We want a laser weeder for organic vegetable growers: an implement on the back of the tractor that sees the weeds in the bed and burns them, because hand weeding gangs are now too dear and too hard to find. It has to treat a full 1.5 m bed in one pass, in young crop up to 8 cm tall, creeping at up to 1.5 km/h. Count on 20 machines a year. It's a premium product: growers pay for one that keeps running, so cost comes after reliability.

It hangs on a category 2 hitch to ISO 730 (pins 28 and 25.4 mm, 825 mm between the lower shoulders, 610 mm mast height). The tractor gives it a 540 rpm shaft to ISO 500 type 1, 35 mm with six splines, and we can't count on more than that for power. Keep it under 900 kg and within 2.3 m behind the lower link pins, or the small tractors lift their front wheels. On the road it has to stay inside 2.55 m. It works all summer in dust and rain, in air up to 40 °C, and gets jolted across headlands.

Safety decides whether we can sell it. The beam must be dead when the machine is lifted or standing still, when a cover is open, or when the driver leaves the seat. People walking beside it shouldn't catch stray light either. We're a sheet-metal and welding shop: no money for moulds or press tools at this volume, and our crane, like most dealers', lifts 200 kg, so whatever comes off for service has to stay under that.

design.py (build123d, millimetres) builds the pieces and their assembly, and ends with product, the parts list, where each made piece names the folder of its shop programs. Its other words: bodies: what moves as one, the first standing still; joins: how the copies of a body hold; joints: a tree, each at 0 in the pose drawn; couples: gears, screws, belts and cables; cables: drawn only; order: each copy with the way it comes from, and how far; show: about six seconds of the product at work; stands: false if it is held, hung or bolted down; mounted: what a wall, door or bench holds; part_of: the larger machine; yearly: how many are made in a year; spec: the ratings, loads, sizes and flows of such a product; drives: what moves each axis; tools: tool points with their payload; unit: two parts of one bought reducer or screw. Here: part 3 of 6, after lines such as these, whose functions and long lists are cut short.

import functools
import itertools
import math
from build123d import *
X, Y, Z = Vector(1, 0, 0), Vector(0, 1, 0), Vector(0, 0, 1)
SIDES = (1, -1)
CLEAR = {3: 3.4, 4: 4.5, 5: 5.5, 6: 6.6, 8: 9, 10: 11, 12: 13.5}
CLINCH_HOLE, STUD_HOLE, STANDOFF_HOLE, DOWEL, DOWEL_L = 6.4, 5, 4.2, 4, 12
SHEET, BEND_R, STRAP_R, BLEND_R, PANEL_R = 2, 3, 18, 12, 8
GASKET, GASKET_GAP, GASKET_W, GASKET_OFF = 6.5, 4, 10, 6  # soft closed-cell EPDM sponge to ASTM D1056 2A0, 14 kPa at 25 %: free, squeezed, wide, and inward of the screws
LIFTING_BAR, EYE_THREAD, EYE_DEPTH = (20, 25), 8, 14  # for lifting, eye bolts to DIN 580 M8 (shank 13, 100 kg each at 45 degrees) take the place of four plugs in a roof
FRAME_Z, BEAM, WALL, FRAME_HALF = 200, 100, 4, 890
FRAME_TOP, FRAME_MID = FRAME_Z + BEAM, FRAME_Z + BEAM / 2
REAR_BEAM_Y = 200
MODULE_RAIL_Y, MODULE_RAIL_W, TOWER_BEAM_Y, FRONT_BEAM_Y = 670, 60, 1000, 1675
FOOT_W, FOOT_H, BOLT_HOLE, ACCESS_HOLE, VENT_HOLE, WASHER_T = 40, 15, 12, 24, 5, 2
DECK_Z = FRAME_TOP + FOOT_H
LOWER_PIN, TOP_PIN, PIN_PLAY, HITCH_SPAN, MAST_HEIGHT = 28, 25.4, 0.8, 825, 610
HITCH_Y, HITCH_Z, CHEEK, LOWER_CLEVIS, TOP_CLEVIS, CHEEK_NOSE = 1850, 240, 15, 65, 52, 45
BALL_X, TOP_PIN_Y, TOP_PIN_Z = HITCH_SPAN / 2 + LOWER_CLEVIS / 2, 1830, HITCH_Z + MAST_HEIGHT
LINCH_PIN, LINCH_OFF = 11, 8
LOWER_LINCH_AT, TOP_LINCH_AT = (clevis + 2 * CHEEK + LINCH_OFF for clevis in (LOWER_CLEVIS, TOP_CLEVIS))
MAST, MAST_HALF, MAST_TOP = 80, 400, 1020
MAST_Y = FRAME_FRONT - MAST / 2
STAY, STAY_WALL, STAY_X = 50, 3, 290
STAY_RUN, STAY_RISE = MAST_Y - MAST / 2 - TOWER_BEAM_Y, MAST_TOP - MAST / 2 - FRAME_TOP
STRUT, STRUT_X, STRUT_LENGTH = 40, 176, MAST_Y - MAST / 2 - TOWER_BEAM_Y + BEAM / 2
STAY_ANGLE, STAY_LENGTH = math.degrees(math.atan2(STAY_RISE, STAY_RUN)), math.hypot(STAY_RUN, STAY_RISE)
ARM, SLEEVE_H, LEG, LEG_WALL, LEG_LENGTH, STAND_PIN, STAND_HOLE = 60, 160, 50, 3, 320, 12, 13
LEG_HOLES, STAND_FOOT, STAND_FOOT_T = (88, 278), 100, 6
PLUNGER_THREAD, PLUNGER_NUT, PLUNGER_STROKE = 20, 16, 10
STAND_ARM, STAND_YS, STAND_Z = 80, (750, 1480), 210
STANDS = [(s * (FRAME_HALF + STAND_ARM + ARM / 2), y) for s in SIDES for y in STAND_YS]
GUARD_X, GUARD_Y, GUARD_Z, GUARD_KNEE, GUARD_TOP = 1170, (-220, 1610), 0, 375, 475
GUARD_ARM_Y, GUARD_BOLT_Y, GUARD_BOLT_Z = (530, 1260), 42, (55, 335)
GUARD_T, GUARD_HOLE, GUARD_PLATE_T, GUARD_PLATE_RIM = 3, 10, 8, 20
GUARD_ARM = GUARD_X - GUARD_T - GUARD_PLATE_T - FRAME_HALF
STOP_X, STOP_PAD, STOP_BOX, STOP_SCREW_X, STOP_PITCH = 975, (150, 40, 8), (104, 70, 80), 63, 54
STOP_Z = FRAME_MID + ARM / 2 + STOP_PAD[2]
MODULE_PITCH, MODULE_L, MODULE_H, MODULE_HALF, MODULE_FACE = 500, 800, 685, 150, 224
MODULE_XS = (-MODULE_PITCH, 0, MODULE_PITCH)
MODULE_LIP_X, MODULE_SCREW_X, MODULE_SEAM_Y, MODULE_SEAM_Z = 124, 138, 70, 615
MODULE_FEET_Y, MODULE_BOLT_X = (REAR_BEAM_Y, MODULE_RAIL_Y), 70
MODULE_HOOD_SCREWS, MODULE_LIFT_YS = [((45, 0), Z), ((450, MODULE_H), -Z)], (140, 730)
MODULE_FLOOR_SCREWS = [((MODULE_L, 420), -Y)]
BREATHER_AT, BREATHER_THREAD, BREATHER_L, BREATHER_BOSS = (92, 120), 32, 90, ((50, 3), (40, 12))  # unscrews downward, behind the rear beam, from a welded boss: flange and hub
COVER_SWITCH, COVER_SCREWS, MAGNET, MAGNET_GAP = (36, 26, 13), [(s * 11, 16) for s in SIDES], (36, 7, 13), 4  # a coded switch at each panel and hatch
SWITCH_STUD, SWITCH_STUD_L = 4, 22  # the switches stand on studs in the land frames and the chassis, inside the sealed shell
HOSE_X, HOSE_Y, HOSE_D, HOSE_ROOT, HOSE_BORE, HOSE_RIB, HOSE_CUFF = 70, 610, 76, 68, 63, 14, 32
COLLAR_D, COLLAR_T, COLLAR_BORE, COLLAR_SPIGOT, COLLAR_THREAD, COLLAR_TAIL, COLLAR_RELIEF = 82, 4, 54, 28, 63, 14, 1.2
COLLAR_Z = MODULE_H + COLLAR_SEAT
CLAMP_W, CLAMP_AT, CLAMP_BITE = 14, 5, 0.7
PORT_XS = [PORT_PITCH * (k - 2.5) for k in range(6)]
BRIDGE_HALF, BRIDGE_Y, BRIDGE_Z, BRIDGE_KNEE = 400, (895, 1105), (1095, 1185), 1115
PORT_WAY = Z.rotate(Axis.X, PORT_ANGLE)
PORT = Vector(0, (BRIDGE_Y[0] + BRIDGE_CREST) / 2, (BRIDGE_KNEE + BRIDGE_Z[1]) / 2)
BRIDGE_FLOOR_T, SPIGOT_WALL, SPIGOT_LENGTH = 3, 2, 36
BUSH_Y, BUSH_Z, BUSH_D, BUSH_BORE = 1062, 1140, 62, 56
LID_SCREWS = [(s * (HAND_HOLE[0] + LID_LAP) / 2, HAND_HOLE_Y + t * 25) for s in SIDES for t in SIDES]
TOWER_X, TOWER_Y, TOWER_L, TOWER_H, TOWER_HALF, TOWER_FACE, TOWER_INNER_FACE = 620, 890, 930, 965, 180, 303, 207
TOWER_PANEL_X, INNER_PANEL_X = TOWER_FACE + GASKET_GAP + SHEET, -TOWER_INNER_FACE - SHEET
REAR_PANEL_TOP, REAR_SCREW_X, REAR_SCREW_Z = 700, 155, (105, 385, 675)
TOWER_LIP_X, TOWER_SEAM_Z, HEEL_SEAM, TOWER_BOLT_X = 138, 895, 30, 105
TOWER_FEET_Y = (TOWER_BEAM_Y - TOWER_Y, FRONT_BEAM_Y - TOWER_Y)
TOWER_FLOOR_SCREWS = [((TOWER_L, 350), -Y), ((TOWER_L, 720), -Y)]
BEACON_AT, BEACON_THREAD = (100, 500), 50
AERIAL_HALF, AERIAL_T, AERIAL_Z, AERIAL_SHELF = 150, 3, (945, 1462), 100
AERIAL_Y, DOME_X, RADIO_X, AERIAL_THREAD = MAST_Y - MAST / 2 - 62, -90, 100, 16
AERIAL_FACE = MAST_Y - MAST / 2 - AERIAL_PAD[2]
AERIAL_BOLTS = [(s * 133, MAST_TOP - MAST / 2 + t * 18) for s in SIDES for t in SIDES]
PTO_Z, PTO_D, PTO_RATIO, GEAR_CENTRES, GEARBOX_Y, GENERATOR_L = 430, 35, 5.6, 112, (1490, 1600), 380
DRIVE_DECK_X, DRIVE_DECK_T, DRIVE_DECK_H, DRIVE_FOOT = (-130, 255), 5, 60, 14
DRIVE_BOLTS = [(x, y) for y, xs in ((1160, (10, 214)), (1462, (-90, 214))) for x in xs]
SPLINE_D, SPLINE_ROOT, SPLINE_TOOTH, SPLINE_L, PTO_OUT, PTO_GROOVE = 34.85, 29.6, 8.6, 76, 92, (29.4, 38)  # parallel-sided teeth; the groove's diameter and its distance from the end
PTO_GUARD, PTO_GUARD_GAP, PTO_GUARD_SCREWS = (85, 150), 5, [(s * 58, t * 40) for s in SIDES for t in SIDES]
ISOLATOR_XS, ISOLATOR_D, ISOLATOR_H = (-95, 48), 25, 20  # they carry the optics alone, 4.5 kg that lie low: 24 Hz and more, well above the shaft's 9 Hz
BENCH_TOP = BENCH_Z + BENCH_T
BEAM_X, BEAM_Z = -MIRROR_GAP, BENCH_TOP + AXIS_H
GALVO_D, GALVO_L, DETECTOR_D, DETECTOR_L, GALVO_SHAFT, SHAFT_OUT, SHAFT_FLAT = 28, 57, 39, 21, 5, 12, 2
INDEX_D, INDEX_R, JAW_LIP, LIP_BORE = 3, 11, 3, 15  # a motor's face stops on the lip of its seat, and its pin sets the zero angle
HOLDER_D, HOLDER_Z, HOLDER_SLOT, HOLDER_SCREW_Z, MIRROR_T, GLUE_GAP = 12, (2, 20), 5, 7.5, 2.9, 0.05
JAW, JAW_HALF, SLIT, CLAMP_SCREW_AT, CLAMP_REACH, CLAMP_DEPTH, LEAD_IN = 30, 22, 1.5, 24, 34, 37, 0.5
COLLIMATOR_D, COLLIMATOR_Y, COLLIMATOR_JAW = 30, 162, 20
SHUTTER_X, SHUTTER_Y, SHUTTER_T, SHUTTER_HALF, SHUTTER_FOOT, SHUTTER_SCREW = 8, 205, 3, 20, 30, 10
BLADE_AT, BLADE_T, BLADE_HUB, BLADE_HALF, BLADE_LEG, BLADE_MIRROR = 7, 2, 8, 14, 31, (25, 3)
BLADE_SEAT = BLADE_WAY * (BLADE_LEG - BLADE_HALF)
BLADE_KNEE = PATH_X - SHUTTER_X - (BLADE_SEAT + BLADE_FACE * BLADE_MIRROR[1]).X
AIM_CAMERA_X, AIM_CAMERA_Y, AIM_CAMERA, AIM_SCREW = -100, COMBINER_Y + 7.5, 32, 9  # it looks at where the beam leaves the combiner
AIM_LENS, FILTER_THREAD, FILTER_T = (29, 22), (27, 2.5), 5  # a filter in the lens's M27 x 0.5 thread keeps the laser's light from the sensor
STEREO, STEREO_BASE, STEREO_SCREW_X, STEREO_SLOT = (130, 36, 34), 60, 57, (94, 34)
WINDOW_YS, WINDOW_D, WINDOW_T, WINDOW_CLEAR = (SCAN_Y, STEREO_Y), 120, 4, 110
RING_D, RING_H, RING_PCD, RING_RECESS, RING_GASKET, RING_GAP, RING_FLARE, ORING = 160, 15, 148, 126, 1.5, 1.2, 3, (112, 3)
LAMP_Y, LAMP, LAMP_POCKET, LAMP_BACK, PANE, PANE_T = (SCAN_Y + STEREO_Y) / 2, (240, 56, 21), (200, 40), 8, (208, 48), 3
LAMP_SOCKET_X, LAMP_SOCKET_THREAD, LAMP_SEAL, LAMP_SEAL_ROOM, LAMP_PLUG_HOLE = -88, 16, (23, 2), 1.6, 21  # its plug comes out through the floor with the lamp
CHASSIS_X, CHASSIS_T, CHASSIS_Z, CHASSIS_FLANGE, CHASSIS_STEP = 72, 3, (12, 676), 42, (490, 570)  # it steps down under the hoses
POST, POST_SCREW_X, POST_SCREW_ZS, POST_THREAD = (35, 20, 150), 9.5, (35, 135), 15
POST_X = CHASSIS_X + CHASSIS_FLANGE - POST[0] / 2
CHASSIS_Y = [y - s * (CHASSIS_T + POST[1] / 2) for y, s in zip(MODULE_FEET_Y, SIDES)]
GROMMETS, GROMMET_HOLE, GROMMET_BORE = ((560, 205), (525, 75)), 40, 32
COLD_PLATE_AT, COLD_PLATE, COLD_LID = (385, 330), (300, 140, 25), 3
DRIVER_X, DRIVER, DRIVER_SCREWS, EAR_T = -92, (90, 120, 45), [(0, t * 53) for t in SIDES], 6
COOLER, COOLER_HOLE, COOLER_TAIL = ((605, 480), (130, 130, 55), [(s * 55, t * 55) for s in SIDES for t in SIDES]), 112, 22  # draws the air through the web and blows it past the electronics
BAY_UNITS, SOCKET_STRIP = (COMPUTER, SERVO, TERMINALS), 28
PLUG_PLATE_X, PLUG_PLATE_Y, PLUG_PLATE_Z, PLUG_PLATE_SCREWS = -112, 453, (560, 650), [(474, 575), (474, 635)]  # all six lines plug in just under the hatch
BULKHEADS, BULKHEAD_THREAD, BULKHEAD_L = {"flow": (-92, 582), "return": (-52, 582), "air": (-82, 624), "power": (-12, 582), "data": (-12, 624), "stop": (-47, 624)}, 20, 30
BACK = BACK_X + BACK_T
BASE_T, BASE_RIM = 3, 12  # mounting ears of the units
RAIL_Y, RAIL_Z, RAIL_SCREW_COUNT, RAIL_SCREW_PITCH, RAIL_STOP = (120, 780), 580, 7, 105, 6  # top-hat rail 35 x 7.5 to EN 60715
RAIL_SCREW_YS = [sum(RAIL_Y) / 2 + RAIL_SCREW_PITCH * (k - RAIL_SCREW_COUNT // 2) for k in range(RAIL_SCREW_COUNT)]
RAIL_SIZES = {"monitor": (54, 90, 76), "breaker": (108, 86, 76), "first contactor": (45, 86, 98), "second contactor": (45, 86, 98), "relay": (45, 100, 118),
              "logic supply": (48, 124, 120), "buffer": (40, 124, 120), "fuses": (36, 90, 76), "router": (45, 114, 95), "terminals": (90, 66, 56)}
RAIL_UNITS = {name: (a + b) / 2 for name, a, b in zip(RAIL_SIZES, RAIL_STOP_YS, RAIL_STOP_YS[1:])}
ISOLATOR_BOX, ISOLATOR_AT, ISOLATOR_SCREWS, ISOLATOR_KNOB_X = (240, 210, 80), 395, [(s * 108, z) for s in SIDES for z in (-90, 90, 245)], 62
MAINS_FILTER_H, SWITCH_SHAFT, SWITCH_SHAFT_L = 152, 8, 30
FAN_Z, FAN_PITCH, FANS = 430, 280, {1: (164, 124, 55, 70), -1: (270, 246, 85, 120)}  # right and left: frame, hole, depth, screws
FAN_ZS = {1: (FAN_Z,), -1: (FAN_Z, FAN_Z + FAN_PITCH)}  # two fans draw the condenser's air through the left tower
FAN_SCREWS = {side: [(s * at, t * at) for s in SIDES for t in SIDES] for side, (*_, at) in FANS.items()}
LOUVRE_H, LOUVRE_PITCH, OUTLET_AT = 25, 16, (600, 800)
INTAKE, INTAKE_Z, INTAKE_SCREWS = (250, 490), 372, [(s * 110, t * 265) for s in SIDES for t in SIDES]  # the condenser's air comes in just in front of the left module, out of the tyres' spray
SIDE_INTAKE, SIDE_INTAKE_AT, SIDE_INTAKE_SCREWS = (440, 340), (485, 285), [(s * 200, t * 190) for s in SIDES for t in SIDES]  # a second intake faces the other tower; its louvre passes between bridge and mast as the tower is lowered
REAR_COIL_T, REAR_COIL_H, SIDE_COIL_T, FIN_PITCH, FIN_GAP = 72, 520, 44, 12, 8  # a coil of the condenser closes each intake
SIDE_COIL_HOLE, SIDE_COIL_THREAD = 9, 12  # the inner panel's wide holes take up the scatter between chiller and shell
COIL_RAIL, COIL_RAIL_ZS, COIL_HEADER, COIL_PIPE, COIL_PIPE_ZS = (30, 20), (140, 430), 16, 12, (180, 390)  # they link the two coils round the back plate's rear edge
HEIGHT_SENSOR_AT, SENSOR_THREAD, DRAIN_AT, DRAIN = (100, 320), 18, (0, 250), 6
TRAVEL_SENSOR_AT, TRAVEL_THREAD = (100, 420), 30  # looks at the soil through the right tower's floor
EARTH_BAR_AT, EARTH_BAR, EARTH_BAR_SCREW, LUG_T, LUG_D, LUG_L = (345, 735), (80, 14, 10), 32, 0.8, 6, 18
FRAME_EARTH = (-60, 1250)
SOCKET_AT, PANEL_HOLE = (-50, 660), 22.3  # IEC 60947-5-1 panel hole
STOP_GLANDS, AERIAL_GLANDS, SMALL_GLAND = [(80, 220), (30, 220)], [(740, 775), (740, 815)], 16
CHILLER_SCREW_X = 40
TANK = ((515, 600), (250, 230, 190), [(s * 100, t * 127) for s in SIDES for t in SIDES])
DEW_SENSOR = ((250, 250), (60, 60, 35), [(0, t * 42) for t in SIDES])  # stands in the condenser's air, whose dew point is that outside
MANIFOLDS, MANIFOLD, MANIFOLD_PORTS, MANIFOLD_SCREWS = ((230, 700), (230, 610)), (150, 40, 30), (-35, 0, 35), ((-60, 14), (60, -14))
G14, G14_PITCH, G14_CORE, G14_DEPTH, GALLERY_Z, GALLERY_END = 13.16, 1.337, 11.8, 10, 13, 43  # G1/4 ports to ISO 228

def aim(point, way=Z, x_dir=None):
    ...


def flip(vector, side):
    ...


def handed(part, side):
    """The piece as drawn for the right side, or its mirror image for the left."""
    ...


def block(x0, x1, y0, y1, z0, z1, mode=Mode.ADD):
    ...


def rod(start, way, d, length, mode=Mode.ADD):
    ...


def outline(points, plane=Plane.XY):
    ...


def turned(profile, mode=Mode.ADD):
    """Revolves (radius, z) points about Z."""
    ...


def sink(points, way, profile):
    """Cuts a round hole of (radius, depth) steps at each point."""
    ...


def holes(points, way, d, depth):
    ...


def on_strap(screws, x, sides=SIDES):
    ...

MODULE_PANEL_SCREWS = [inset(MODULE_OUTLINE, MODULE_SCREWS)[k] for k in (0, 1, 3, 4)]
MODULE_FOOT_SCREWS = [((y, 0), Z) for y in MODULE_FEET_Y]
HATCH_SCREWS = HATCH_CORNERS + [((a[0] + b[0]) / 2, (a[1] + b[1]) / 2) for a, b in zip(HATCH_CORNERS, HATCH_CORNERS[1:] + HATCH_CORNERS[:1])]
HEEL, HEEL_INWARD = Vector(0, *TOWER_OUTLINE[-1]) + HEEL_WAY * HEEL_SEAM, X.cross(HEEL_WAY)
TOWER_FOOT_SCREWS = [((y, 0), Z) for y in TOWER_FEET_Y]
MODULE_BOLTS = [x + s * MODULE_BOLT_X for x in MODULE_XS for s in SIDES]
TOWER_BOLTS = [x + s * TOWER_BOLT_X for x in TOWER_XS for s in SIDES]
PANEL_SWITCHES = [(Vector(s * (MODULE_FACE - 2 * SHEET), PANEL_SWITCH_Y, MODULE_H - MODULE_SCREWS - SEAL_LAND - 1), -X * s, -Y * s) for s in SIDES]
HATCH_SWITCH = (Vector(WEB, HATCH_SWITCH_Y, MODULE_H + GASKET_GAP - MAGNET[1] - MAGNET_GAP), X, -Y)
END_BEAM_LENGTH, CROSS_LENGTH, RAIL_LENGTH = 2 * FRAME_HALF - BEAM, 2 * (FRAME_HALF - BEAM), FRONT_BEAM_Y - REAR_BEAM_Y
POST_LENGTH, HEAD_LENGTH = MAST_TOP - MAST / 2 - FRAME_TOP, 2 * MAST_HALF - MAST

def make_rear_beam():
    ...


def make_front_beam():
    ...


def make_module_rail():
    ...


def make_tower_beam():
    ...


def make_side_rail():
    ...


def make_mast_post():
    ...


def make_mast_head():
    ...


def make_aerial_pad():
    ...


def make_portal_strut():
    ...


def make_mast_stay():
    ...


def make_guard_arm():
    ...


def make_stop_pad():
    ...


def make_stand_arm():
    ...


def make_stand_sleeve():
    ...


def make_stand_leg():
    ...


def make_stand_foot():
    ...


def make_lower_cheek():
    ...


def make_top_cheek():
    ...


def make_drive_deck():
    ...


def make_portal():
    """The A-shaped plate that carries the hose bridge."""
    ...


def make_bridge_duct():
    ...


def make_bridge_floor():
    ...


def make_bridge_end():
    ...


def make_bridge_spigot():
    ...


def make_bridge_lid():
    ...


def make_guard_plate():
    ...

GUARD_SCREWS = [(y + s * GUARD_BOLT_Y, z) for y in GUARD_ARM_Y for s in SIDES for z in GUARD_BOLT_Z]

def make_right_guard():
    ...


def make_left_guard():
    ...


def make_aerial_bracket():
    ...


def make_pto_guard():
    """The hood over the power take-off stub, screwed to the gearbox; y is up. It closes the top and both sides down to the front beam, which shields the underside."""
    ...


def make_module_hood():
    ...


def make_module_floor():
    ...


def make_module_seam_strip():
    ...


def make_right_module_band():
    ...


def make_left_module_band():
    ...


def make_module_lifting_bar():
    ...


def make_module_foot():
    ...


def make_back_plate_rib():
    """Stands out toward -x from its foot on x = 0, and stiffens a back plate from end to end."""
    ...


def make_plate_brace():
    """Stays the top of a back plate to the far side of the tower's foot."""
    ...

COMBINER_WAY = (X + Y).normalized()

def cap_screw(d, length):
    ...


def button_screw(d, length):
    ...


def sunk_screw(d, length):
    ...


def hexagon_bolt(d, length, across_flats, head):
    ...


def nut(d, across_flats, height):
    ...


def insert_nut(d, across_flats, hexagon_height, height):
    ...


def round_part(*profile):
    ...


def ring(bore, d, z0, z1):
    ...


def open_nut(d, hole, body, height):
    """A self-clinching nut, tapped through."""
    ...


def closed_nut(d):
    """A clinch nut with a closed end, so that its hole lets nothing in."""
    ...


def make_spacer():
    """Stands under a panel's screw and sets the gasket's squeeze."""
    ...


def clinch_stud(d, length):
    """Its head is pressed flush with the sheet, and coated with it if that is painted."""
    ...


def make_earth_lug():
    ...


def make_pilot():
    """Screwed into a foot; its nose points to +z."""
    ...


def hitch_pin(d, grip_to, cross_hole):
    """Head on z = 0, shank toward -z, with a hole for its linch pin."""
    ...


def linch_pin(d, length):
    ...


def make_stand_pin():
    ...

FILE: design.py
# ---------------------------------------------------------------- Hoses

def hose_path(shift, rise):
    """From a collar's flange to the bridge, shift further to the right."""
    end = PORT + PORT_WAY * COLLAR_T + X * shift - Vector(0, HOSE_Y, DECK_Z + COLLAR_Z + COLLAR_T)
    start, stop = Z * HOSE_CUFF, end + PORT_WAY * HOSE_CUFF
    return Edge.make_bezier(start, start + Z * rise[0], stop + PORT_WAY * rise[1], stop), end


@functools.cache
def corrugated_hose(shift, rise):
    path, end = hose_path(shift, rise)
    count = 2 * round(path.length / HOSE_RIB)
    stations = [(Vector(), Z), *((path @ (k / count), path % (k / count)) for k in range(count + 1)), (end, -PORT_WAY)]
    planes = [Plane(at, X - way * way.X, way) for at, way in stations]
    sizes = [HOSE_D - 2] * 2 + [HOSE_ROOT if k % 2 else HOSE_D for k in range(1, count)] + [HOSE_D - 2] * 2
    with BuildPart() as hose:
        loft([Face(Wire.make_circle(d / 2, plane)) for d, plane in zip(sizes, planes)], ruled=True, clean=False)
        loft([Face(Wire.make_circle(HOSE_BORE / 2, plane)) for plane in [planes[0].offset(-2), *planes[1:-1:2], planes[-1].offset(2)]], ruled=True, mode=Mode.SUBTRACT, clean=False)
    return hose.part


HOSE_SHIFTS = [port - x - s * HOSE_X for port, (x, s) in zip(PORT_XS, ((x, s) for x in MODULE_XS for s in (-1, 1)))]


def make_hose_clamp():
    r = HOSE_D / 2 - 1 - CLAMP_BITE
    with BuildPart() as clamp:
        turned([(r, 0), (r + 0.8, 0), (r + 0.8, CLAMP_W), (r, CLAMP_W)])
        rod((-14, r + 5.3, CLAMP_W / 2), X, 10, 28)
    return clamp.part


def collar_insert(lanes):
    """A slit rubber plug with three sealing ribs; it shuts a collar round its three lines and grips them."""
    core, rib, length = COLLAR_BORE / 2 - 1, COLLAR_BORE / 2 + 2, 18
    ribs = [point for z in (-17, -12, -7) for point in ((core, z), (rib, z + 2.5), (rib, z + 3), (core, z + 3))]
    with BuildPart() as insert:
        turned([(0, -length), (core, -length), *ribs, (core, 0), (rib + 0.5, 0), (rib + 0.5, 2), (0, 2)])
        for d, (x, y) in lanes.values():
            holes([(x, y, 2)], -Z, d, length + 2)
    return insert.part


# ---------------------------------------------------------------- Bought units

def galvo_case():
    """Front face on z = 0, shaft toward +z."""
    r, back = GALVO_D / 2 - 0.01, -GALVO_L - DETECTOR_L
    with BuildPart() as case:
        turned([(3, 0), (r - LEAD_IN, 0), (r, -LEAD_IN), (r, -GALVO_L), (DETECTOR_D / 2, -GALVO_L), (DETECTOR_D / 2, back), (0, back), (0, back + 2), (17, back + 2),
                (17, -GALVO_L - 3), (5.5, -GALVO_L - 3), (5.5, -52), (9, -52), (9, -9), (5.5, -9), (5.5, -2), (3, -2)])
        block(-7, 7, -4, 4, back - 8, back)
        rod((-INDEX_R, 0, 0), Z, INDEX_D - 0.03, JAW_LIP - LEAD_IN)
    return case.part


def galvo_rotor():
    r = GALVO_SHAFT / 2 - 0.01
    with BuildPart() as rotor:
        turned([(0, -66), (7, -66), (7, -65), (r, -65), (r, -50), (4.5, -50), (4.5, -11), (r, -11), (r, 0.5), (4, 0.5), (4, HOLDER_Z[0]), (r, HOLDER_Z[0]), (r, SHAFT_OUT - 0.3), (r - 0.3, SHAFT_OUT), (0, SHAFT_OUT)])
        block(SHAFT_FLAT, r, -r, r, 3, SHAFT_OUT, Mode.SUBTRACT)
    return rotor.part


def scan_mirror(width, length):
    root, neck, tip = HOLDER_Z[1] - HOLDER_SLOT, HOLDER_Z[1], HOLDER_Z[1] + length
    half = [(HOLDER_D / 2, root), (HOLDER_D / 2, neck), (width / 2, neck + 8), (width / 2, tip - 6), (width / 2 - 6, tip)]
    with BuildPart() as paddle:
        extrude(outline(half + [(-y, z) for y, z in half[::-1]], Plane.YZ), amount=MIRROR_T / 2, both=True)
    return paddle.part


def solenoid_case():
    with BuildPart() as case:
        turned([(0, -22), (14, -22), (14, 0), (4.05, 0), (4.05, -19), (0, -19)])
        holes([(0, s * SHUTTER_SCREW) for s in SIDES], -Z, 3, 7)
    return case.part


def solenoid_rotor():
    with BuildPart() as rotor:
        turned([(0, -18.9), (4, -18.9), (4, BLADE_AT), (2.5, BLADE_AT), (2.5, BLADE_AT + 9), (0, BLADE_AT + 9)])
        block(SHAFT_FLAT, 3, -3, 3, BLADE_AT, BLADE_AT + 9, Mode.SUBTRACT)
    return rotor.part


def make_collimator():
    r = COLLIMATOR_D / 2 - 0.01
    return round_part((0, -62), (4, -62), (6, -35), (r + 2, -30), (r + 2, -COLLIMATOR_JAW / 2), (r, -COLLIMATOR_JAW / 2), (r, 35), (12, 35), (12, 32), (0, 32))


def make_aim_camera():
    half = AIM_CAMERA / 2
    with BuildPart() as camera:
        block(-half, half, -half, half, 0, AIM_CAMERA)
        rod((half, 0, half), X, 25.4, 4)  # C-mount
        rod((half + 4, 0, half), X, AIM_LENS[0], AIM_LENS[1] - 4)
        holes([(half + AIM_LENS[1], 0, half)], -X, FILTER_THREAD[0], FILTER_THREAD[1] + 1)
        rod((0, 0, AIM_CAMERA), Z, 10, 8)
        holes([(0, s * AIM_SCREW) for s in SIDES], Z, 4, 10)
    return camera.part


def make_camera_filter():
    (d, tail), rim, clear = FILTER_THREAD, AIM_LENS[0] / 2, FILTER_THREAD[0] / 2 - 2.5
    return round_part((0, 0), (clear, 0), (clear, -tail), (d / 2, -tail), (d / 2, 0), (rim, 0), (rim, FILTER_T), (clear, FILTER_T), (clear, 2), (0, 2))


def make_stereo_camera():
    length, width, height = STEREO
    with BuildPart() as camera:
        block(-length / 2, length / 2, -width / 2, width / 2, 0, height)
        for s in SIDES:
            rod((s * STEREO_BASE / 2, 0, 0), -Z, 29, BENCH_TOP - 7)
        rod((0, 0, height), Z, 12, 10)
        holes([(s * STEREO_SCREW_X, 0) for s in SIDES], Z, CLEAR[4], height)
    return camera.part


def boxed_unit(size, screws, sockets, fins=0):
    """A cased unit with its back on z = 0, tapped from behind; sockets: (x, 1 above or -1 below)."""
    length, width, depth = size
    with BuildPart() as unit:
        block(-length / 2, length / 2, -width / 2, width / 2, 0, depth)
        if fins:
            with Locations((0, 0, depth)), GridLocations(length / (fins + 1), 0, fins, 1):
                Box(length / (fins + 1) / 2, width, depth / 2, mode=Mode.SUBTRACT)
        for x, end in sockets:
            block(x - 7, x + 7, end * width / 2, end * (width / 2 + 8), 12, 26)
        if screws:
            holes(screws, Z, 4, 10)
    return unit.part


def wall_base(size, screws):
    """Mounting ears above and below a unit."""
    reach = max(v for _, v in screws) + BASE_RIM
    block(-size[0] / 2, size[0] / 2, -reach, reach, 0, BASE_T)
    holes(screws, Z, CLEAR[5], BASE_T)


def wall_unit(size, screws, sockets, fins=0):
    with BuildPart() as unit:
        add(boxed_unit(size, (), sockets, fins))
        wall_base(size, screws)
    return unit.part


def bay_unit(size, screws, sockets, fins=0):
    """A unit of the service bay, on mounting ears; its sockets stand in its face, above the fins."""
    length, width, depth = size
    with BuildPart() as unit:
        block(-length / 2, length / 2, -width / 2, width / 2, 0, depth)
        if fins:
            with Locations((0, -SOCKET_STRIP / 2, depth)), GridLocations(length / (fins + 1), 0, fins, 1):
                Box(length / (fins + 1) / 2, width - SOCKET_STRIP, depth / 2, mode=Mode.SUBTRACT)
        for x, y in sockets.values():
            block(x - 7, x + 7, y - 7, y + 7, depth, depth + 8)
        wall_base(size, screws)
    return unit.part


def make_dew_point_sensor():
    with BuildPart() as sensor:
        add(wall_unit(*DEW_SENSOR[1:], [(20, 1)]))
        rod((0, 0, DEW_SENSOR[1][2]), Z, 12, 60)
    return sensor.part


def fan_wheel(bore, depth):
    """Hub, blades and finger guard in a frame's bore; the guard lies on z = 0."""
    holes([(0, 0)], Z, bore, depth)
    with Locations((0, 0, 1.5)), GridLocations(0, 9, 1, bore // 9):
        Box(bore + 4, 2, 3)
    rod((0, 0, 0), Z, 0.38 * bore, depth - 5)
    with Locations((0, 0, 0.6 * depth)), PolarLocations(0.32 * bore, 7):
        Box(0.3 * bore, 0.2 * bore, 2, rotation=(30, 0, 0))


def make_air_cooler():
    """A fan on z = 0 and a finned core behind it, with two hose tails toward +x."""
    (length, width, depth), screws = COOLER[1:]
    with BuildPart() as cooler:
        add(boxed_unit(COOLER[1], screws, ()))
        fan_wheel(COOLER_HOLE, depth / 2)
        with Locations((0, 0, 0.75 * depth)), GridLocations(0, 8, 1, 13):
            Box(length - 30, 5, depth / 2, mode=Mode.SUBTRACT)
        for s in SIDES:
            rod((length / 2, s * COOLER_TAIL, 0.75 * depth), X, 12, 10)
    return cooler.part


def make_cover_switch():
    """Lies against the sheet on z = 0; its sensing face is y = 0."""
    length, width, height = COVER_SWITCH
    with BuildPart() as switch:
        block(-length / 2, length / 2, 0, width, 0, height)
        holes(COVER_SCREWS, Z, CLEAR[SWITCH_STUD], height)
    return switch.part


def make_cover_magnet():
    length, width, height = MAGNET
    with BuildPart() as magnet:
        block(-length / 2, length / 2, -width, 0, 0, height)
    return magnet.part


def make_stop_box():
    length, width, height = STOP_BOX
    with BuildPart() as box:
        with BuildSketch():
            RectangleRounded(length, width, 6)
        extrude(amount=height)
        block(-STOP_PAD[0] / 2, STOP_PAD[0] / 2, -STOP_PAD[1] / 2, STOP_PAD[1] / 2, 0, BASE_T)
        rod((-STOP_PITCH / 2, width / 2, height / 3), Y, SMALL_GLAND, 18)
        block(6 - length / 2, length / 2 - 6, 4 - width / 2, width / 2 - 4, BASE_T, height - 20, Mode.SUBTRACT)
        holes([(-STOP_PITCH / 2, 0, height / 3)], Y, 6.5, width)
        holes([(s * STOP_SCREW_X, 0) for s in SIDES], Z, CLEAR[5], BASE_T)
        holes([(s * STOP_PITCH / 2, 0, height) for s in SIDES], -Z, 22, 20)
    return box.part


def eared_unit(size, screws, outlet):
    """A laser or its driver on a base with screw ears."""
    length, width, depth = size
    with BuildPart() as unit:
        block(-length / 2, length / 2, -width / 2, width / 2, 0, EAR_T)
        block(-length / 2, length / 2, 14 - width / 2, width / 2 - 14, EAR_T, depth)
        rod((length / 2, 0, 20), X, 12, outlet)
        holes(screws, Z, CLEAR[4], EAR_T)
    return unit.part


def push_fitting(thread, bore, tube, height, length=8):
    return round_part((bore / 2, -length), (thread / 2, -length), (thread / 2, 0), (tube / 2 + 4, 0), (tube / 2 + 4, height - 4), (tube / 2 + 2, height), (tube / 2, height), (tube / 2, 4), (bore / 2, 4))


def make_isolator():
    r = ISOLATOR_D / 2
    return round_part((0, -12), (3, -12), (3, 0), (r, 0), (r, ISOLATOR_H), (3, ISOLATOR_H), (3, ISOLATOR_H - 8), (0, ISOLATOR_H - 8))


def make_grommet():
    r, lip, t = GROMMET_HOLE / 2, GROMMET_HOLE / 2 + 3, CHASSIS_T
    return round_part((GROMMET_BORE / 2, -2), (lip, -2), (lip, 0), (r, 0), (r, t), (lip, t), (lip, t + 2), (GROMMET_BORE / 2, t + 2))


def make_cable_bush():
    """A rubber sleeve that seals in the tower's inner panel and in the bridge's end wall, and gives where the two are out of line."""
    r, lip, far = BUSH_D / 2 + 0.35, BUSH_D / 2 + 3, BRIDGE_HALF - SHEET + TOWER_INNER_FACE - TOWER_X
    return round_part((BUSH_BORE / 2, far - 3), (r - 1, far - 3), (lip, far), (r, far), (r, 0), (lip + 1, 0), (lip + 1, 3), (BUSH_BORE / 2, 3))


def make_din_rail():
    half = (RAIL_Y[1] - RAIL_Y[0]) / 2
    hat = [(13.5, 0), (13.5, 6.5), (17.5, 6.5), (17.5, 7.5), (12.5, 7.5), (12.5, 1)]
    with BuildPart() as rail:
        extrude(outline(hat + [(-y, z) for y, z in hat[::-1]], Plane.YZ), amount=half, both=True)
        holes([(y - sum(RAIL_Y) / 2, 0) for y in RAIL_SCREW_YS], Z, CLEAR[5], 1)
    return rail.part


def rail_unit(width, height, depth):
    """Switchgear, or a stop that is screwed tight between two of them, with its clip round the rail's flanges."""
    half = width / 2
    with BuildPart() as unit:
        block(-half, half, -height / 2, height / 2, 4, depth - 18)
        block(-half, half, -22.5, 22.5, depth - 18, depth)
        block(-half, half, -17.5, 17.5, 6.5, 7.5, Mode.SUBTRACT)
        block(-half, half, -16.7, 16.7, 4, 6.5, Mode.SUBTRACT)
    return unit.part


def make_main_switch():
    """Switch-disconnector behind the rear panel, with its mains filter above it; y is down, and its handle stands toward -z."""
    length, width, depth = ISOLATOR_BOX
    with BuildPart() as switch:
        block(-length / 2, length / 2, -width / 2, width / 2, 0, depth)
        block(-length / 2, length / 2, -width / 2 - MAINS_FILTER_H, -width / 2, 0, 0.75 * depth)
        holes([(x, -z) for x, z in ISOLATOR_SCREWS], Z, 5, 12)
        sink([(ISOLATOR_KNOB_X, 0)], Z, [(11, 0), (11, 14), (SWITCH_SHAFT / 2 + 0.05, 14), (SWITCH_SHAFT / 2 + 0.05, SWITCH_SHAFT_L)])
    return switch.part


def make_switch_plate():
    with BuildPart() as plate:
        rod((0, 0, 0), -Z, 22, 14)
        block(-32, 32, -32, 32, 0, 6)
        holes([(0, 0, 6)], -Z, SWITCH_SHAFT + 0.1, 20)
    return plate.part


def make_switch_handle():
    with BuildPart() as handle:
        rod((0, 0, 6), -Z, SWITCH_SHAFT, SWITCH_SHAFT_L + 6)
        rod((0, 0, 6), Z, 52, 10)
        block(-7, 7, -28, 28, 16, 32)
    return handle.part


def panel_fitting(thread, bore, *head):
    """A threaded barrel 16 long behind the panel face z = 0, and the head before it."""
    return round_part((bore / 2, -16), (thread / 2, -16), (thread / 2, 0), *head)


def gland(thread, cable):
    return panel_fitting(thread, cable, (0.64 * thread, 0), (0.64 * thread, 20), (0.48 * thread, 28), (cable / 2, 28))


def bulkhead(d, bore=0):
    """A socket or coupling of the plug plate."""
    return panel_fitting(BULKHEAD_THREAD, bore, (13, 0), (13, 4), (d / 2, 4), (d / 2, BULKHEAD_L), (bore / 2, BULKHEAD_L))


def make_breather():
    """A cartridge of silica gel that is changed from outside; the module breathes through it."""
    r = BREATHER_THREAD / 2
    return round_part((0, -BREATHER_L), (r - 2, -BREATHER_L), (r - 2, -16), (r, -16), (r, 0), (r + 3, 0), (r + 3, 14), (0, 14))

def make_breather_nut():
    r, ((flange_d, flange_t), (hub, height)) = BREATHER_THREAD / 2, BREATHER_BOSS
    return round_part((r, 0), (flange_d / 2, 0), (flange_d / 2, flange_t), (hub / 2, flange_t), (hub / 2, height), (r, height))


def wall_fan(side):
    """Its grille lies on z = 0, against the wall."""
    frame, hole, depth, _ = FANS[side]
    with BuildPart() as fan:
        block(-frame / 2, frame / 2, -frame / 2, frame / 2, 0, depth)
        holes(FAN_SCREWS[side], Z, 5, 12)
        fan_wheel(hole - 4, depth)
    return fan.part


def slats(window):
    """Opens a louvre's window, with slats that shed water toward -y. Its mat or flaps aren't drawn."""
    with BuildPart(mode=Mode.PRIVATE) as air:
        with Locations((0, 0, LOUVRE_H / 2)), GridLocations(0, LOUVRE_PITCH, 1, 2 * round(window.bounding_box().max.Y / LOUVRE_PITCH) + 1):
            Box(TOWER_L, 0.6 * LOUVRE_PITCH, 2 * LOUVRE_H, rotation=(45, 0, 0))
        extrude(window, amount=LOUVRE_H, dir=Z, mode=Mode.INTERSECT)
    add(air.part, mode=Mode.SUBTRACT)


def fan_louvre(side):
    frame, hole, _, _ = FANS[side]
    with BuildPart() as louvre:
        block(-frame / 2, frame / 2, -frame / 2, frame / 2, 0, BASE_T)
        rod((0, 0, 0), Z, hole + 6, LOUVRE_H)
        slats(Face(Wire.make_circle(hole / 2)))
        holes(FAN_SCREWS[side], Z, CLEAR[5], BASE_T)
    return louvre.part


def make_intake_filter():
    """Its mat pulls out to the side for washing."""
    with BuildPart() as louvre:
        block(-INTAKE[0] / 2 - BASE_RIM, INTAKE[0] / 2 + BASE_RIM, *[s * (INTAKE_SCREWS[0][1] + BASE_RIM) for s in SIDES], 0, LOUVRE_H)
        slats(Face.make_rect(*INTAKE))
        holes(INTAKE_SCREWS, Z, 5, 12)
    return louvre.part


def make_side_filter():
    """Its screws pass the inner panel and draw the side coil's frame against it. Its mat pulls out upward for washing."""
    width, height = (size + 2 * BASE_RIM for size in SIDE_INTAKE)
    with BuildPart() as louvre:
        block(-width / 2, width / 2, *[s * (SIDE_INTAKE_SCREWS[0][1] + BASE_RIM) for s in SIDES], 0, BASE_T)
        block(-width / 2, width / 2, -height / 2, height / 2, 0, LOUVRE_H)
        slats(Face.make_rect(*SIDE_INTAKE))
        holes(SIDE_INTAKE_SCREWS, Z, CLEAR[5], BASE_T)
    return louvre.part


def condenser():
    """Two finned coils in an L, seen from the chiller's soles."""
    half, face = INTAKE[0] / 2 + BASE_RIM, SHEET + GASKET_GAP
    (y, z), (length, height), (rail_w, rail_h) = (SIDE_INTAKE_AT[0], SIDE_INTAKE_AT[1] - SHEET), SIDE_INTAKE, COIL_RAIL
    x, corner, start = SIDE_COIL_T / 2 - TOWER_INNER_FACE, face + REAR_COIL_T, y - length / 2 - BASE_RIM
    with Locations((0, face + REAR_COIL_T / 2, INTAKE_Z)):
        Box(2 * half, REAR_COIL_T, REAR_COIL_H)
        with GridLocations(FIN_PITCH, 0, round(INTAKE[0] / FIN_PITCH), 1):
            Box(FIN_GAP, REAR_COIL_T, INTAKE[1] - 10, mode=Mode.SUBTRACT)
    with Locations((x, y, z)):
        Box(SIDE_COIL_T, length + 2 * BASE_RIM, 2 * (SIDE_INTAKE_SCREWS[0][1] + BASE_RIM))
        with GridLocations(0, FIN_PITCH, 1, round(length / FIN_PITCH)):
            Box(SIDE_COIL_T, FIN_GAP, height, mode=Mode.SUBTRACT)
    holes([(-TOWER_INNER_FACE, y + u, z + v) for u, v in SIDE_INTAKE_SCREWS], X, 5, SIDE_COIL_THREAD)
    for rail_z, pipe_z in zip(COIL_RAIL_ZS, COIL_PIPE_ZS):
        block(x, -half, corner - rail_w, corner, rail_z - rail_h / 2, rail_z + rail_h / 2)
        block(x - rail_w / 2, x + rail_w / 2, corner - rail_w, start, rail_z - rail_h / 2, rail_z + rail_h / 2)
        rod((-half, corner - rail_w / 2, pipe_z), -X, COIL_HEADER, COIL_HEADER / 2 - x - half)
        rod((x, corner - rail_w / 2, pipe_z), Y, COIL_PIPE, start - corner + rail_w / 2)


def make_chiller():
    """Condenser at the rear and behind the back plate, then plate evaporator, compressor and terminal box on two runners; drawn for the right and handed."""
    (y0, y1), x = TOWER_FEET_Y, CHILLER_SCREW_X
    with BuildPart() as chiller:
        for y, s in zip(TOWER_FEET_Y, SIDES):
            block(-x - 15, x + 15, y - 25, y + 25, 0, 6)
            block(s * x - 15, s * x + 15, y0 + 15, y1 - 15, 6, 24)
        block(-60, 175, 400, 750, 6, 24)
        rod((88, 560, 24), Z, 170, 220)
        with Locations((88, 560, 244)):
            Sphere(84.5)
        rod((215, 560, 70), Z, 50, 190)
        block(165, 195, 550, 570, 120, 200)
        block(0, 175, 405, 465, 24, 330)
        block(-20, 20, 60, y0 + 25, 6, 130)
        condenser()
        for at, z in ((10, 50), (10, 100)):
            rod((at, y0, z), Y, 12, 300)
        for at in (50, 150):
            rod((at, 435, 330), Z, 18, 25)
        block(160, 260, 660, 750, 75, 140)
        block(160, 175, 660, 750, 24, 75)
        holes([(s * x, y) for s in SIDES for y in TOWER_FEET_Y], Z, CLEAR[6], 6)
    return handed(chiller.part, -1)


def make_tank():
    (length, width, depth), screws = TANK[1:]
    with BuildPart() as tank:
        Box(length, width, depth, align=(Align.CENTER, Align.CENTER, Align.MIN))
        fillet(tank.edges().filter_by(Axis.Z), 20)
        block(15 - length / 2, length / 2 - 15, 15 - width / 2, width / 2 - 15, 14, depth - 4, Mode.SUBTRACT)
        rod((0, width / 2, depth - 50), Y, 60, 25)
        wall_base(TANK[1], screws)
    return tank.part


def canister(unit, d):
    """Pump or filter: a head on the back plate with a round body before it."""
    (length, width, depth), screws = unit[1:]
    with BuildPart() as body:
        block(-length / 2, length / 2, -width / 2, width / 2, 0, 40)
        rod((0, 0, 40), Z, d, depth - 40)
        wall_base(unit[1], screws)
    return body.part


def make_gearbox_case():
    """Input axis on the origin, along Y; the generator's axis lies to the right."""
    (rear, front), foot = GEARBOX_Y, FRAME_TOP - PTO_Z
    with BuildPart() as case:
        with BuildSketch(Plane.XZ.offset(-front)):
            with Locations((GEAR_CENTRES / 2, 0)):
                SlotCenterToCenter(GEAR_CENTRES, 230)
        extrude(amount=front - rear)
        block(-110, 234, rear - 50, front - 20, foot, foot + DRIVE_FOOT)
        block(-50, 160, rear, front - 20, foot, -100)
        with BuildSketch(Plane.XZ.offset(25 - front)):
            with Locations((GEAR_CENTRES / 2, 0)):
                SlotCenterToCenter(GEAR_CENTRES, 206)
        extrude(amount=front - rear - 50, mode=Mode.SUBTRACT)
        rod((0, rear + 6, 0), Y, 72, front - rear - 12, Mode.SUBTRACT)
        rod((0, front, 0), -Y, PTO_D + 1, 6, Mode.SUBTRACT)
        rod((GEAR_CENTRES, rear, 0), Y, 62, 25, Mode.SUBTRACT)
        holes([(x, y, foot) for x, y in DRIVE_BOLTS[2:]], Z, CLEAR[12], DRIVE_FOOT)
        holes([(x, front, z) for x, z in PTO_GUARD_SCREWS], -Y, 6, 12)
    return case.part


def make_pto_shaft():
    """Splined stub with the groove for the yoke's locking pin (ISO 500 type 1), and the wheel of the step-up stage, along Z from the gearbox's rear face."""
    r, wheel, end = PTO_D / 2 - 0.02, GEAR_CENTRES * PTO_RATIO / (PTO_RATIO + 1) - 0.2, GEARBOX_Y[1] - GEARBOX_Y[0] + PTO_OUT
    tip, neck, groove = SPLINE_D / 2, PTO_GROOVE[0] / 2, end - PTO_GROOVE[1]
    with BuildPart() as shaft:
        turned([(0, 7), (r, 7), (r, 35), (wheel, 35), (wheel, 75), (r, 75), (r, end - SPLINE_L), (tip, end - SPLINE_L), (tip, groove - 5.5), (neck, groove - 2), (neck, groove + 2),
                (tip, groove + 5.5), (tip, end - 4), (neck, end), (0, end)])
        with BuildSketch(Plane.XY.offset(end)):
            Circle(PTO_D)
            Circle(SPLINE_ROOT / 2, mode=Mode.SUBTRACT)
            with PolarLocations(tip, 6):
                Rectangle(tip, SPLINE_TOOTH, mode=Mode.SUBTRACT)
        extrude(amount=-SPLINE_L, mode=Mode.SUBTRACT)
    return shaft.part


def make_generator_case():
    rear, foot = GEARBOX_Y[0] - GENERATOR_L, FRAME_TOP - PTO_Z
    axis = Vector(GEAR_CENTRES, rear, 0)
    with BuildPart() as case:
        rod(axis, Y, 216, GENERATOR_L)
        block(-10, 234, rear + 20, rear + 80, foot, foot + DRIVE_FOOT)
        block(50, 174, rear + 20, rear + 80, foot, -80)
        block(60, 164, rear + 60, rear + 180, 90, 160)
        rod(axis + Y * 30, Y, 196, GENERATOR_L - 50, Mode.SUBTRACT)
        rod(axis + Y * 10, Y, 62, GENERATOR_L, Mode.SUBTRACT)
        holes([(x, y, foot) for x, y in DRIVE_BOLTS[:2]], Z, CLEAR[12], DRIVE_FOOT)
    return case.part


def make_generator_rotor():
    """Magnet drum and pinion, along Z from the gearbox's rear face."""
    pinion = GEAR_CENTRES / (PTO_RATIO + 1) - 0.2
    return round_part((0, 12 - GENERATOR_L), (14.98, 12 - GENERATOR_L), (14.98, -300), (59, -300), (59, -70), (14.98, -70), (14.98, 35), (pinion, 35), (pinion, 75), (0, 75))


# ---------------------------------------------------------------- Places; a spot is (point, z direction, x direction)

HOME = ((0, 0, 0), Z, X)
MODULES = [Pos(x, 0, DECK_Z) for x in MODULE_XS]


def on_frame(piece, *spots):
    return [aim(*spot) * piece for spot in spots or [HOME]]


def in_modules(piece, *spots):
    return [module * aim(*spot) * piece for module in MODULES for spot in spots or [HOME]]


def in_towers(piece, *spots, sides=SIDES):
    """Spots are given for the right tower; a third direction holds as it is on both sides."""
    return [Pos(s * TOWER_X, TOWER_Y, DECK_Z) * aim(flip(at, s), flip(way, s), *rest) * piece for s in sides for at, way, *rest in spots or [HOME]]


def moved(spots, by, way=1):
    """Spots moved along their own direction, and turned round if way is -1."""
    return [(Vector(at) + along * by, along * way, *rest) for at, along, *rest in spots]


def level(points, z, way=Z):
    return [((x, y, z), way) for x, y in points]


def upright(points, x, way=X):
    return [((x, y, z), way) for y, z in points]


def both_sides(spots):
    return [(flip(at, s), flip(way, s)) for s in SIDES for at, way in spots]


def on_wall(unit, x, side=1):
    return ((x, *unit[0]), X, Y * side)


def in_bay(unit, x=CHASSIS_X):
    return ((x, *unit[0]), -X, -Y)


def on_cold_plate(u, v, height):
    return ((CHASSIS_X - height, COLD_PLATE_AT[0] - u, COLD_PLATE_AT[1] + v), -X, -Y)


def beside(x):
    return ((x, 0, 0), Z, X)


def facing(switch):
    """A magnet's place before a cover switch."""
    at, way, along = switch
    return (at - way.cross(along) * MAGNET_GAP, way, along)


def on_stop_box(side, along, height):
    return ((side * (STOP_X + along), GUARD_ARM_Y[0], STOP_Z + height), Z, X)


SHUTTER = ((SHUTTER_X, SHUTTER_Y, BEAM_Z), Y, X)
BLADE_GLASS = (Plane(SHUTTER[0], X, Y).from_local_coords(X * BLADE_KNEE + BLADE_SEAT + Z * BLADE_AT), -COMBINER_WAY)
COLLARS = level([(s * HOSE_X, HOSE_Y) for s in (-1, 1)], COLLAR_Z)
PORTS = [(PORT + X * x, PORT_WAY, X) for x in PORT_XS]
HOSE_FEET = [((x + s * HOSE_X, HOSE_Y, DECK_Z + COLLAR_Z + COLLAR_T), Z, X) for x in MODULE_XS for s in (-1, 1)]
MODULE_STRAP, MODULE_SOLES = (on_strap(screws, MODULE_SCREW_X) for screws in (MODULE_HOOD_SCREWS + MODULE_FLOOR_SCREWS, MODULE_FOOT_SCREWS))
TOWER_STRAP, TOWER_SOLES = (on_strap(screws, REAR_SCREW_X) for screws in (TOWER_FLOOR_SCREWS, TOWER_FOOT_SCREWS))
TOWER_SEAMS = [(Vector(0, TOWER_L, TOWER_SEAM_Z), -Y, X), (HEEL, HEEL_INWARD, X), (Vector(0, 0, REAR_PANEL_TOP), Y, X)]
COVER_SWITCHES, SWITCH_SHEETS = [*PANEL_SWITCHES, HATCH_SWITCH], (SHEET, SHEET, CHASSIS_T)
MODULE_BOLT_SPOTS = level([(x, y) for x in MODULE_BOLTS for y in MODULE_FEET_Y], FRAME_TOP - WALL, -Z)
TOWER_BOLT_SPOTS = level([(x, y) for x in TOWER_BOLTS for y in (TOWER_BEAM_Y, FRONT_BEAM_Y)], FRAME_TOP - WALL, -Z)
PLUG_SPOTS = {name: ((x, PLUG_PLATE_Y, z), Y) for name, (x, z) in BULKHEADS.items()}
LAMP_SOCKET = ((LAMP_SOCKET_X, LAMP_Y, -LAMP_SEAL_ROOM), Z)
WINDOWS = level([(0, y) for y in WINDOW_YS], -RING_GAP)
HITCH_PINS = both_sides([((BALL_X + LOWER_CLEVIS / 2 + CHEEK, HITCH_Y, HITCH_Z), X)])
TOP_PIN_AT = Vector(TOP_CLEVIS / 2 + CHEEK, TOP_PIN_Y, TOP_PIN_Z)
STAND_PINS = [((x, y + ARM / 2 + PLUNGER_NUT, STAND_Z), Y, Z) for x, y in STANDS]
PANEL_SPOTS, HATCH_SPOTS = both_sides(upright(MODULE_PANEL_SCREWS, MODULE_FACE)), level([(x, y) for y, x in HATCH_SCREWS], MODULE_H)
POST_SCREWS = [((POST_X, y, SHEET + z), -Y * s) for y, s in zip(CHASSIS_Y, SIDES) for z in POST_SCREW_ZS]
BREATHER, HEIGHT_SENSOR, TRAVEL_SENSOR = level([BREATHER_AT, HEIGHT_SENSOR_AT, TRAVEL_SENSOR_AT], 0, -Z)
DECK_STUD = (Vector(*FRAME_EARTH, FRAME_TOP - DRIVE_DECK_T), Z, -Y)
SMALL_GLANDS = level(STOP_GLANDS, 0, -Z) + upright(AERIAL_GLANDS, INNER_PANEL_X, -X)
FAN_SPOTS = {side: [((0, TOWER_L - SHEET, z), -Y, X) for z in zs] for side, zs in FAN_ZS.items()}
FAN_LOUVRES = {side: [((0, TOWER_L, z), Y, -X) for z in zs] for side, zs in FAN_ZS.items()}
PTO = ((0, GEARBOX_Y[0], PTO_Z), Y, X)
GENERATOR = ((GEAR_CENTRES, GEARBOX_Y[0], PTO_Z), Y, X)
CAB_SOCKET, BEACON = ((SOCKET_AT[0], TOWER_L, SOCKET_AT[1]), Y), ((*BEACON_AT, TOWER_H), Z)
SWITCH_HANDLE = ((ISOLATOR_KNOB_X, 0, ISOLATOR_AT), -Y, X)
AERIALS = level([(DOME_X, AERIAL_Y), (RADIO_X, AERIAL_Y)], AERIAL_Z[1])
MANIFOLD_FITTINGS = upright([(y + u, z) for y, z in MANIFOLDS for u in MANIFOLD_PORTS], BACK + MANIFOLD[2]) + [((BACK + GALLERY_Z, y + MANIFOLD[0] / 2, z), Y) for y, z in MANIFOLDS]


def on_rail(*names):
    return in_towers(rail_unit(*RAIL_SIZES[names[0]]), *[((BACK, RAIL_UNITS[name], RAIL_Z), X, Y) for name in names], sides=(1,))


if __name__ == "__main__":
    clinch_nut, cover_nut, lip_nut, earth_stud, m5_nut = open_nut(5, CLINCH_HOLE, 8.7, 2), closed_nut(5), closed_nut(6), clinch_stud(STUD_HOLE, 15), insert_nut(5, 8, 4.7, 6.2)
    spacer, lug, brace, rib, pilot, washer, louvre = make_spacer(), make_earth_lug(), make_plate_brace(), make_back_plate_rib(), make_pilot(), ring(10.5, 20, 0, WASHER_T), fan_louvre(1)
    panel_screw, side_screw, lifting_plug = button_screw(5, 10), button_screw(5, 12), button_screw(EYE_THREAD, 16)
    right, left = dict(sides=(1,)), dict(sides=(-1,))
    assembly = Compound(children=[
        *on_frame(make_rear_beam(), ((0, REAR_BEAM_Y, FRAME_MID), -X, -Y)),  # Rear beam
        *on_frame(make_front_beam(), ((0, FRONT_BEAM_Y, FRAME_MID), X, Y)),  # Front beam
        *on_frame(make_side_rail(), *[((s * END_BEAM_LENGTH / 2, REAR_BEAM_Y + RAIL_LENGTH / 2, FRAME_MID), -Y * s, X * s) for s in SIDES]),  # Side rail
        *on_frame(make_module_rail(), ((0, MODULE_RAIL_Y, FRAME_MID), X, Y)),  # Module rail
        *on_frame(make_tower_beam(), ((0, TOWER_BEAM_Y, FRAME_MID), X, Y)),  # Tower beam
        *on_frame(make_drive_deck(), ((0, 0, FRAME_TOP), Z, X)),  # Drive deck
        *on_frame(make_mast_post(), *[((s * HEAD_LENGTH / 2, MAST_Y, FRAME_TOP + POST_LENGTH / 2), Z, X * s) for s in SIDES]),  # Mast post
        *on_frame(make_mast_head(), ((0, MAST_Y, MAST_TOP - MAST / 2), X, Z)),  # Mast head
        *on_frame(make_mast_stay(), *[((s * STAY_X, TOWER_BEAM_Y + STAY_RUN / 2, FRAME_TOP + STAY_RISE / 2), Y.rotate(Axis.X, STAY_ANGLE), Z.rotate(Axis.X, STAY_ANGLE)) for s in SIDES]),  # Mast stay
        *on_frame(make_lower_cheek(), *[((s * BALL_X + t * (LOWER_CLEVIS + CHEEK) / 2, HITCH_Y, HITCH_Z), Z, X) for s in SIDES for t in SIDES]),  # Lower cheek
        *on_frame(make_top_cheek(), *[((s * (TOP_CLEVIS + CHEEK) / 2, TOP_PIN_Y, TOP_PIN_Z), Z, X) for s in SIDES]),  # Top cheek
        *on_frame(make_guard_arm(), *[((s * (FRAME_HALF + GUARD_ARM / 2), y, FRAME_MID), X, Y) for s in SIDES for y in GUARD_ARM_Y]),  # Guard arm
        *on_frame(make_guard_plate(), *[((s * (GUARD_X - GUARD_T - GUARD_PLATE_T / 2), y, 0), Z, X) for s in SIDES for y in GUARD_ARM_Y]),  # Guard plate
        *on_frame(make_stop_pad(), *[on_stop_box(s, 0, -STOP_PAD[2]) for s in SIDES]),  # Stop pad
        *on_frame(make_stand_arm(), *[((s * (FRAME_HALF + STAND_ARM / 2), y, FRAME_MID), X, Y) for s in SIDES for y in STAND_YS]),  # Stand arm
        *on_frame(make_stand_sleeve(), *[((x, y, STAND_Z), Z, Y) for x, y in STANDS]),  # Stand sleeve
        *on_frame(make_aerial_pad(), ((0, AERIAL_FACE, 0), Z, X)),  # Aerial pad
        *on_frame(make_portal_strut(), *[((s * STRUT_X, MAST_Y - (MAST + STRUT_LENGTH) / 2, MAST_TOP - MAST / 2), -Y, X) for s in SIDES]),  # Portal strut
        *on_frame(make_portal(), ((0, TOWER_BEAM_Y - BEAM / 2, 0), Z, X)),  # Portal
        *on_frame(make_bridge_floor(), ((0, 0, BRIDGE_Z[0]), Z, X)),  # Bridge floor
        *on_frame(make_bridge_duct()),  # Bridge duct
        *on_frame(make_bridge_end(), *[beside(s * (BRIDGE_HALF - SHEET / 2)) for s in SIDES]),  # Bridge end
        *on_frame(make_bridge_spigot(), *PORTS),  # Bridge spigot
        *on_frame(clinch_nut, *level(LID_SCREWS, BRIDGE_Z[0] + BRIDGE_FLOOR_T)),  # Lid nut
        *on_frame(make_bridge_lid(), ((0, 0, BRIDGE_Z[0] - SHEET), Z, X)),  # Bridge lid
        *on_frame(panel_screw, *level(LID_SCREWS, BRIDGE_Z[0] - SHEET, -Z)),  # Lid screw
        *on_frame(make_stand_leg(), *[((x, y, STAND_Z - LEG_HOLES[0] + LEG_LENGTH / 2), Z, Y) for x, y in STANDS]),  # Stand leg
        *on_frame(make_stand_foot(), *[((x, y, STAND_Z - LEG_HOLES[0] - STAND_FOOT_T), Z, X) for x, y in STANDS]),  # Stand foot

        *on_frame(nut(PLUNGER_THREAD, 30, PLUNGER_NUT), *moved(STAND_PINS, -PLUNGER_NUT)),  # Stand nut
        *on_frame(round_part((6, -14), (10, -14), (10, 0), (12, 0), (12, 20), (6, 20)), *STAND_PINS),  # Stand plunger
        *on_frame(make_stand_pin(), *STAND_PINS),  # Stand pin
        *on_frame(hitch_pin(LOWER_PIN, LOWER_LINCH_AT, LINCH_PIN + 0.2), *[(at, way, Z) for at, way in HITCH_PINS]),  # Lower link pin
        *on_frame(hitch_pin(TOP_PIN, TOP_LINCH_AT, LINCH_PIN + 0.2), (TOP_PIN_AT, X, Z)),  # Top link pin
        *on_frame(linch_pin(LINCH_PIN, 45), *[(at - way * grip + Z * d / 2, Z, -way) for at, way, d, grip in [(*pin, LOWER_PIN, LOWER_LINCH_AT) for pin in HITCH_PINS] + [(TOP_PIN_AT, X, TOP_PIN, TOP_LINCH_AT)]]),  # Linch pin
        *on_frame(make_right_guard()),  # Right guard
        *on_frame(make_left_guard()),  # Left guard
        *on_frame(button_screw(8, 12), *both_sides(upright(GUARD_SCREWS, GUARD_X))),  # Guard screw
        *on_frame(make_stop_box(), *[on_stop_box(s, 0, 0) for s in SIDES]),  # Stop box
        *on_frame(panel_screw, *[on_stop_box(s, t * STOP_SCREW_X, BASE_T) for s in SIDES for t in SIDES]),  # Stop box screw
        *on_frame(panel_fitting(22, 0, (15, 0), (15, 8), (9, 10), (9, 18), (20, 20), (20, 28), (12, 33), (0, 33)), *[on_stop_box(s, -STOP_PITCH / 2, STOP_BOX[2]) for s in SIDES]),  # Stop button
        *on_frame(panel_fitting(22, 0, (15, 0), (15, 10), (10, 16), (0, 16)), on_stop_box(1, STOP_PITCH / 2, STOP_BOX[2])),  # Key switch
        *on_frame(panel_fitting(22, 0, (15, 0), (15, 8), (13, 18), (7, 23), (0, 24)), on_stop_box(-1, STOP_PITCH / 2, STOP_BOX[2])),  # Emission lamp
        *on_frame(make_aerial_bracket()),  # Aerial bracket
        *on_frame(button_screw(8, 12), *[((x, AERIAL_FACE - AERIAL_T, z), -Y) for x, z in AERIAL_BOLTS]),  # Aerial screw
        *on_frame(panel_fitting(AERIAL_THREAD, 0, (44, 0), (45, 18), (38, 38), (22, 52), (0, 56)), AERIALS[0]),  # Satellite dome
        *on_frame(panel_fitting(AERIAL_THREAD, 0, (17, 0), (17, 36), (28, 38), (29, 102), (25, 108), (0, 108)), AERIALS[1]),  # Radio aerial
        *on_frame(nut(AERIAL_THREAD, 22, 6), *moved(AERIALS, -AERIAL_T, -1)),  # Aerial nut

        *on_frame(make_gearbox_case(), ((0, 0, PTO_Z), Z, X)),  # Gearbox case
        *on_frame(make_pto_shaft(), PTO),  # PTO shaft
        *on_frame(ring(PTO_D, 72, 0, 17), *moved([PTO], 7), *moved([PTO], GEARBOX_Y[1] - GEARBOX_Y[0] - 24)),  # PTO bearing
        *on_frame(make_generator_case(), ((0, 0, PTO_Z), Z, X)),  # Generator case
        *on_frame(ring(120, 196, -300, -70), GENERATOR),  # Generator stator
        *on_frame(make_generator_rotor(), GENERATOR),  # Generator rotor
        *on_frame(ring(30, 62, 0, 16), *moved([GENERATOR], 13 - GENERATOR_L), *moved([GENERATOR], 5)),  # Generator bearing
        *on_frame(hexagon_bolt(12, 40, 18, 7.5), *level(DRIVE_BOLTS, FRAME_TOP - DRIVE_DECK_T, -Z)),  # Drive bolt
        *on_frame(insert_nut(12, 18, 10.8, 14.4), *level(DRIVE_BOLTS, FRAME_TOP + DRIVE_FOOT)),  # Drive nut
        *on_frame(make_pto_guard(), ((0, GEARBOX_Y[1] + SHEET, PTO_Z), Y, -X)),  # PTO guard
        *on_frame(cap_screw(6, 12), *[((x, GEARBOX_Y[1] + SHEET, PTO_Z + z), Y) for x, z in PTO_GUARD_SCREWS]),  # PTO guard screw
        *on_frame(earth_stud, DECK_STUD),  # Frame earth stud
        *on_frame(lug, *moved([DECK_STUD], DRIVE_DECK_T)),  # Frame earth lug
        *on_frame(m5_nut, *moved([DECK_STUD], DRIVE_DECK_T + LUG_T)),  # Frame earth nut

        *in_modules(make_module_floor()),  # Module floor
        *in_modules(make_module_seam_strip(), ((0, MODULE_SEAM_Y, SHEET), Z, X), ((0, MODULE_L - SHEET, MODULE_SEAM_Z), -Y, X)),  # Module seam strip
        *in_modules(make_module_foot(), *[((0, y, -FOOT_H), Z, X) for y in MODULE_FEET_Y]),  # Module foot
        *in_modules(pilot, *level([(0, y) for y in MODULE_FEET_Y], -FOOT_H, -Z)),  # Module pilot
        *in_modules(make_module_hood()),  # Module hood
        *in_modules(make_right_module_band()),  # Right module band
        *in_modules(make_left_module_band()),  # Left module band
        *in_modules(lip_nut, *moved(MODULE_STRAP + MODULE_SOLES, 2 * SHEET)),  # Module lip nut
        *in_modules(button_screw(6, 10), *moved(MODULE_STRAP, 0, -1)),  # Module strap screw
        *in_modules(sunk_screw(6, 25), *moved(MODULE_SOLES, -FOOT_H, -1)),  # Module foot screw
        *in_modules(make_module_lifting_bar(), *[((0, y, MODULE_H - 2 * SHEET), Z, X) for y in MODULE_LIFT_YS]),  # Module lifting bar
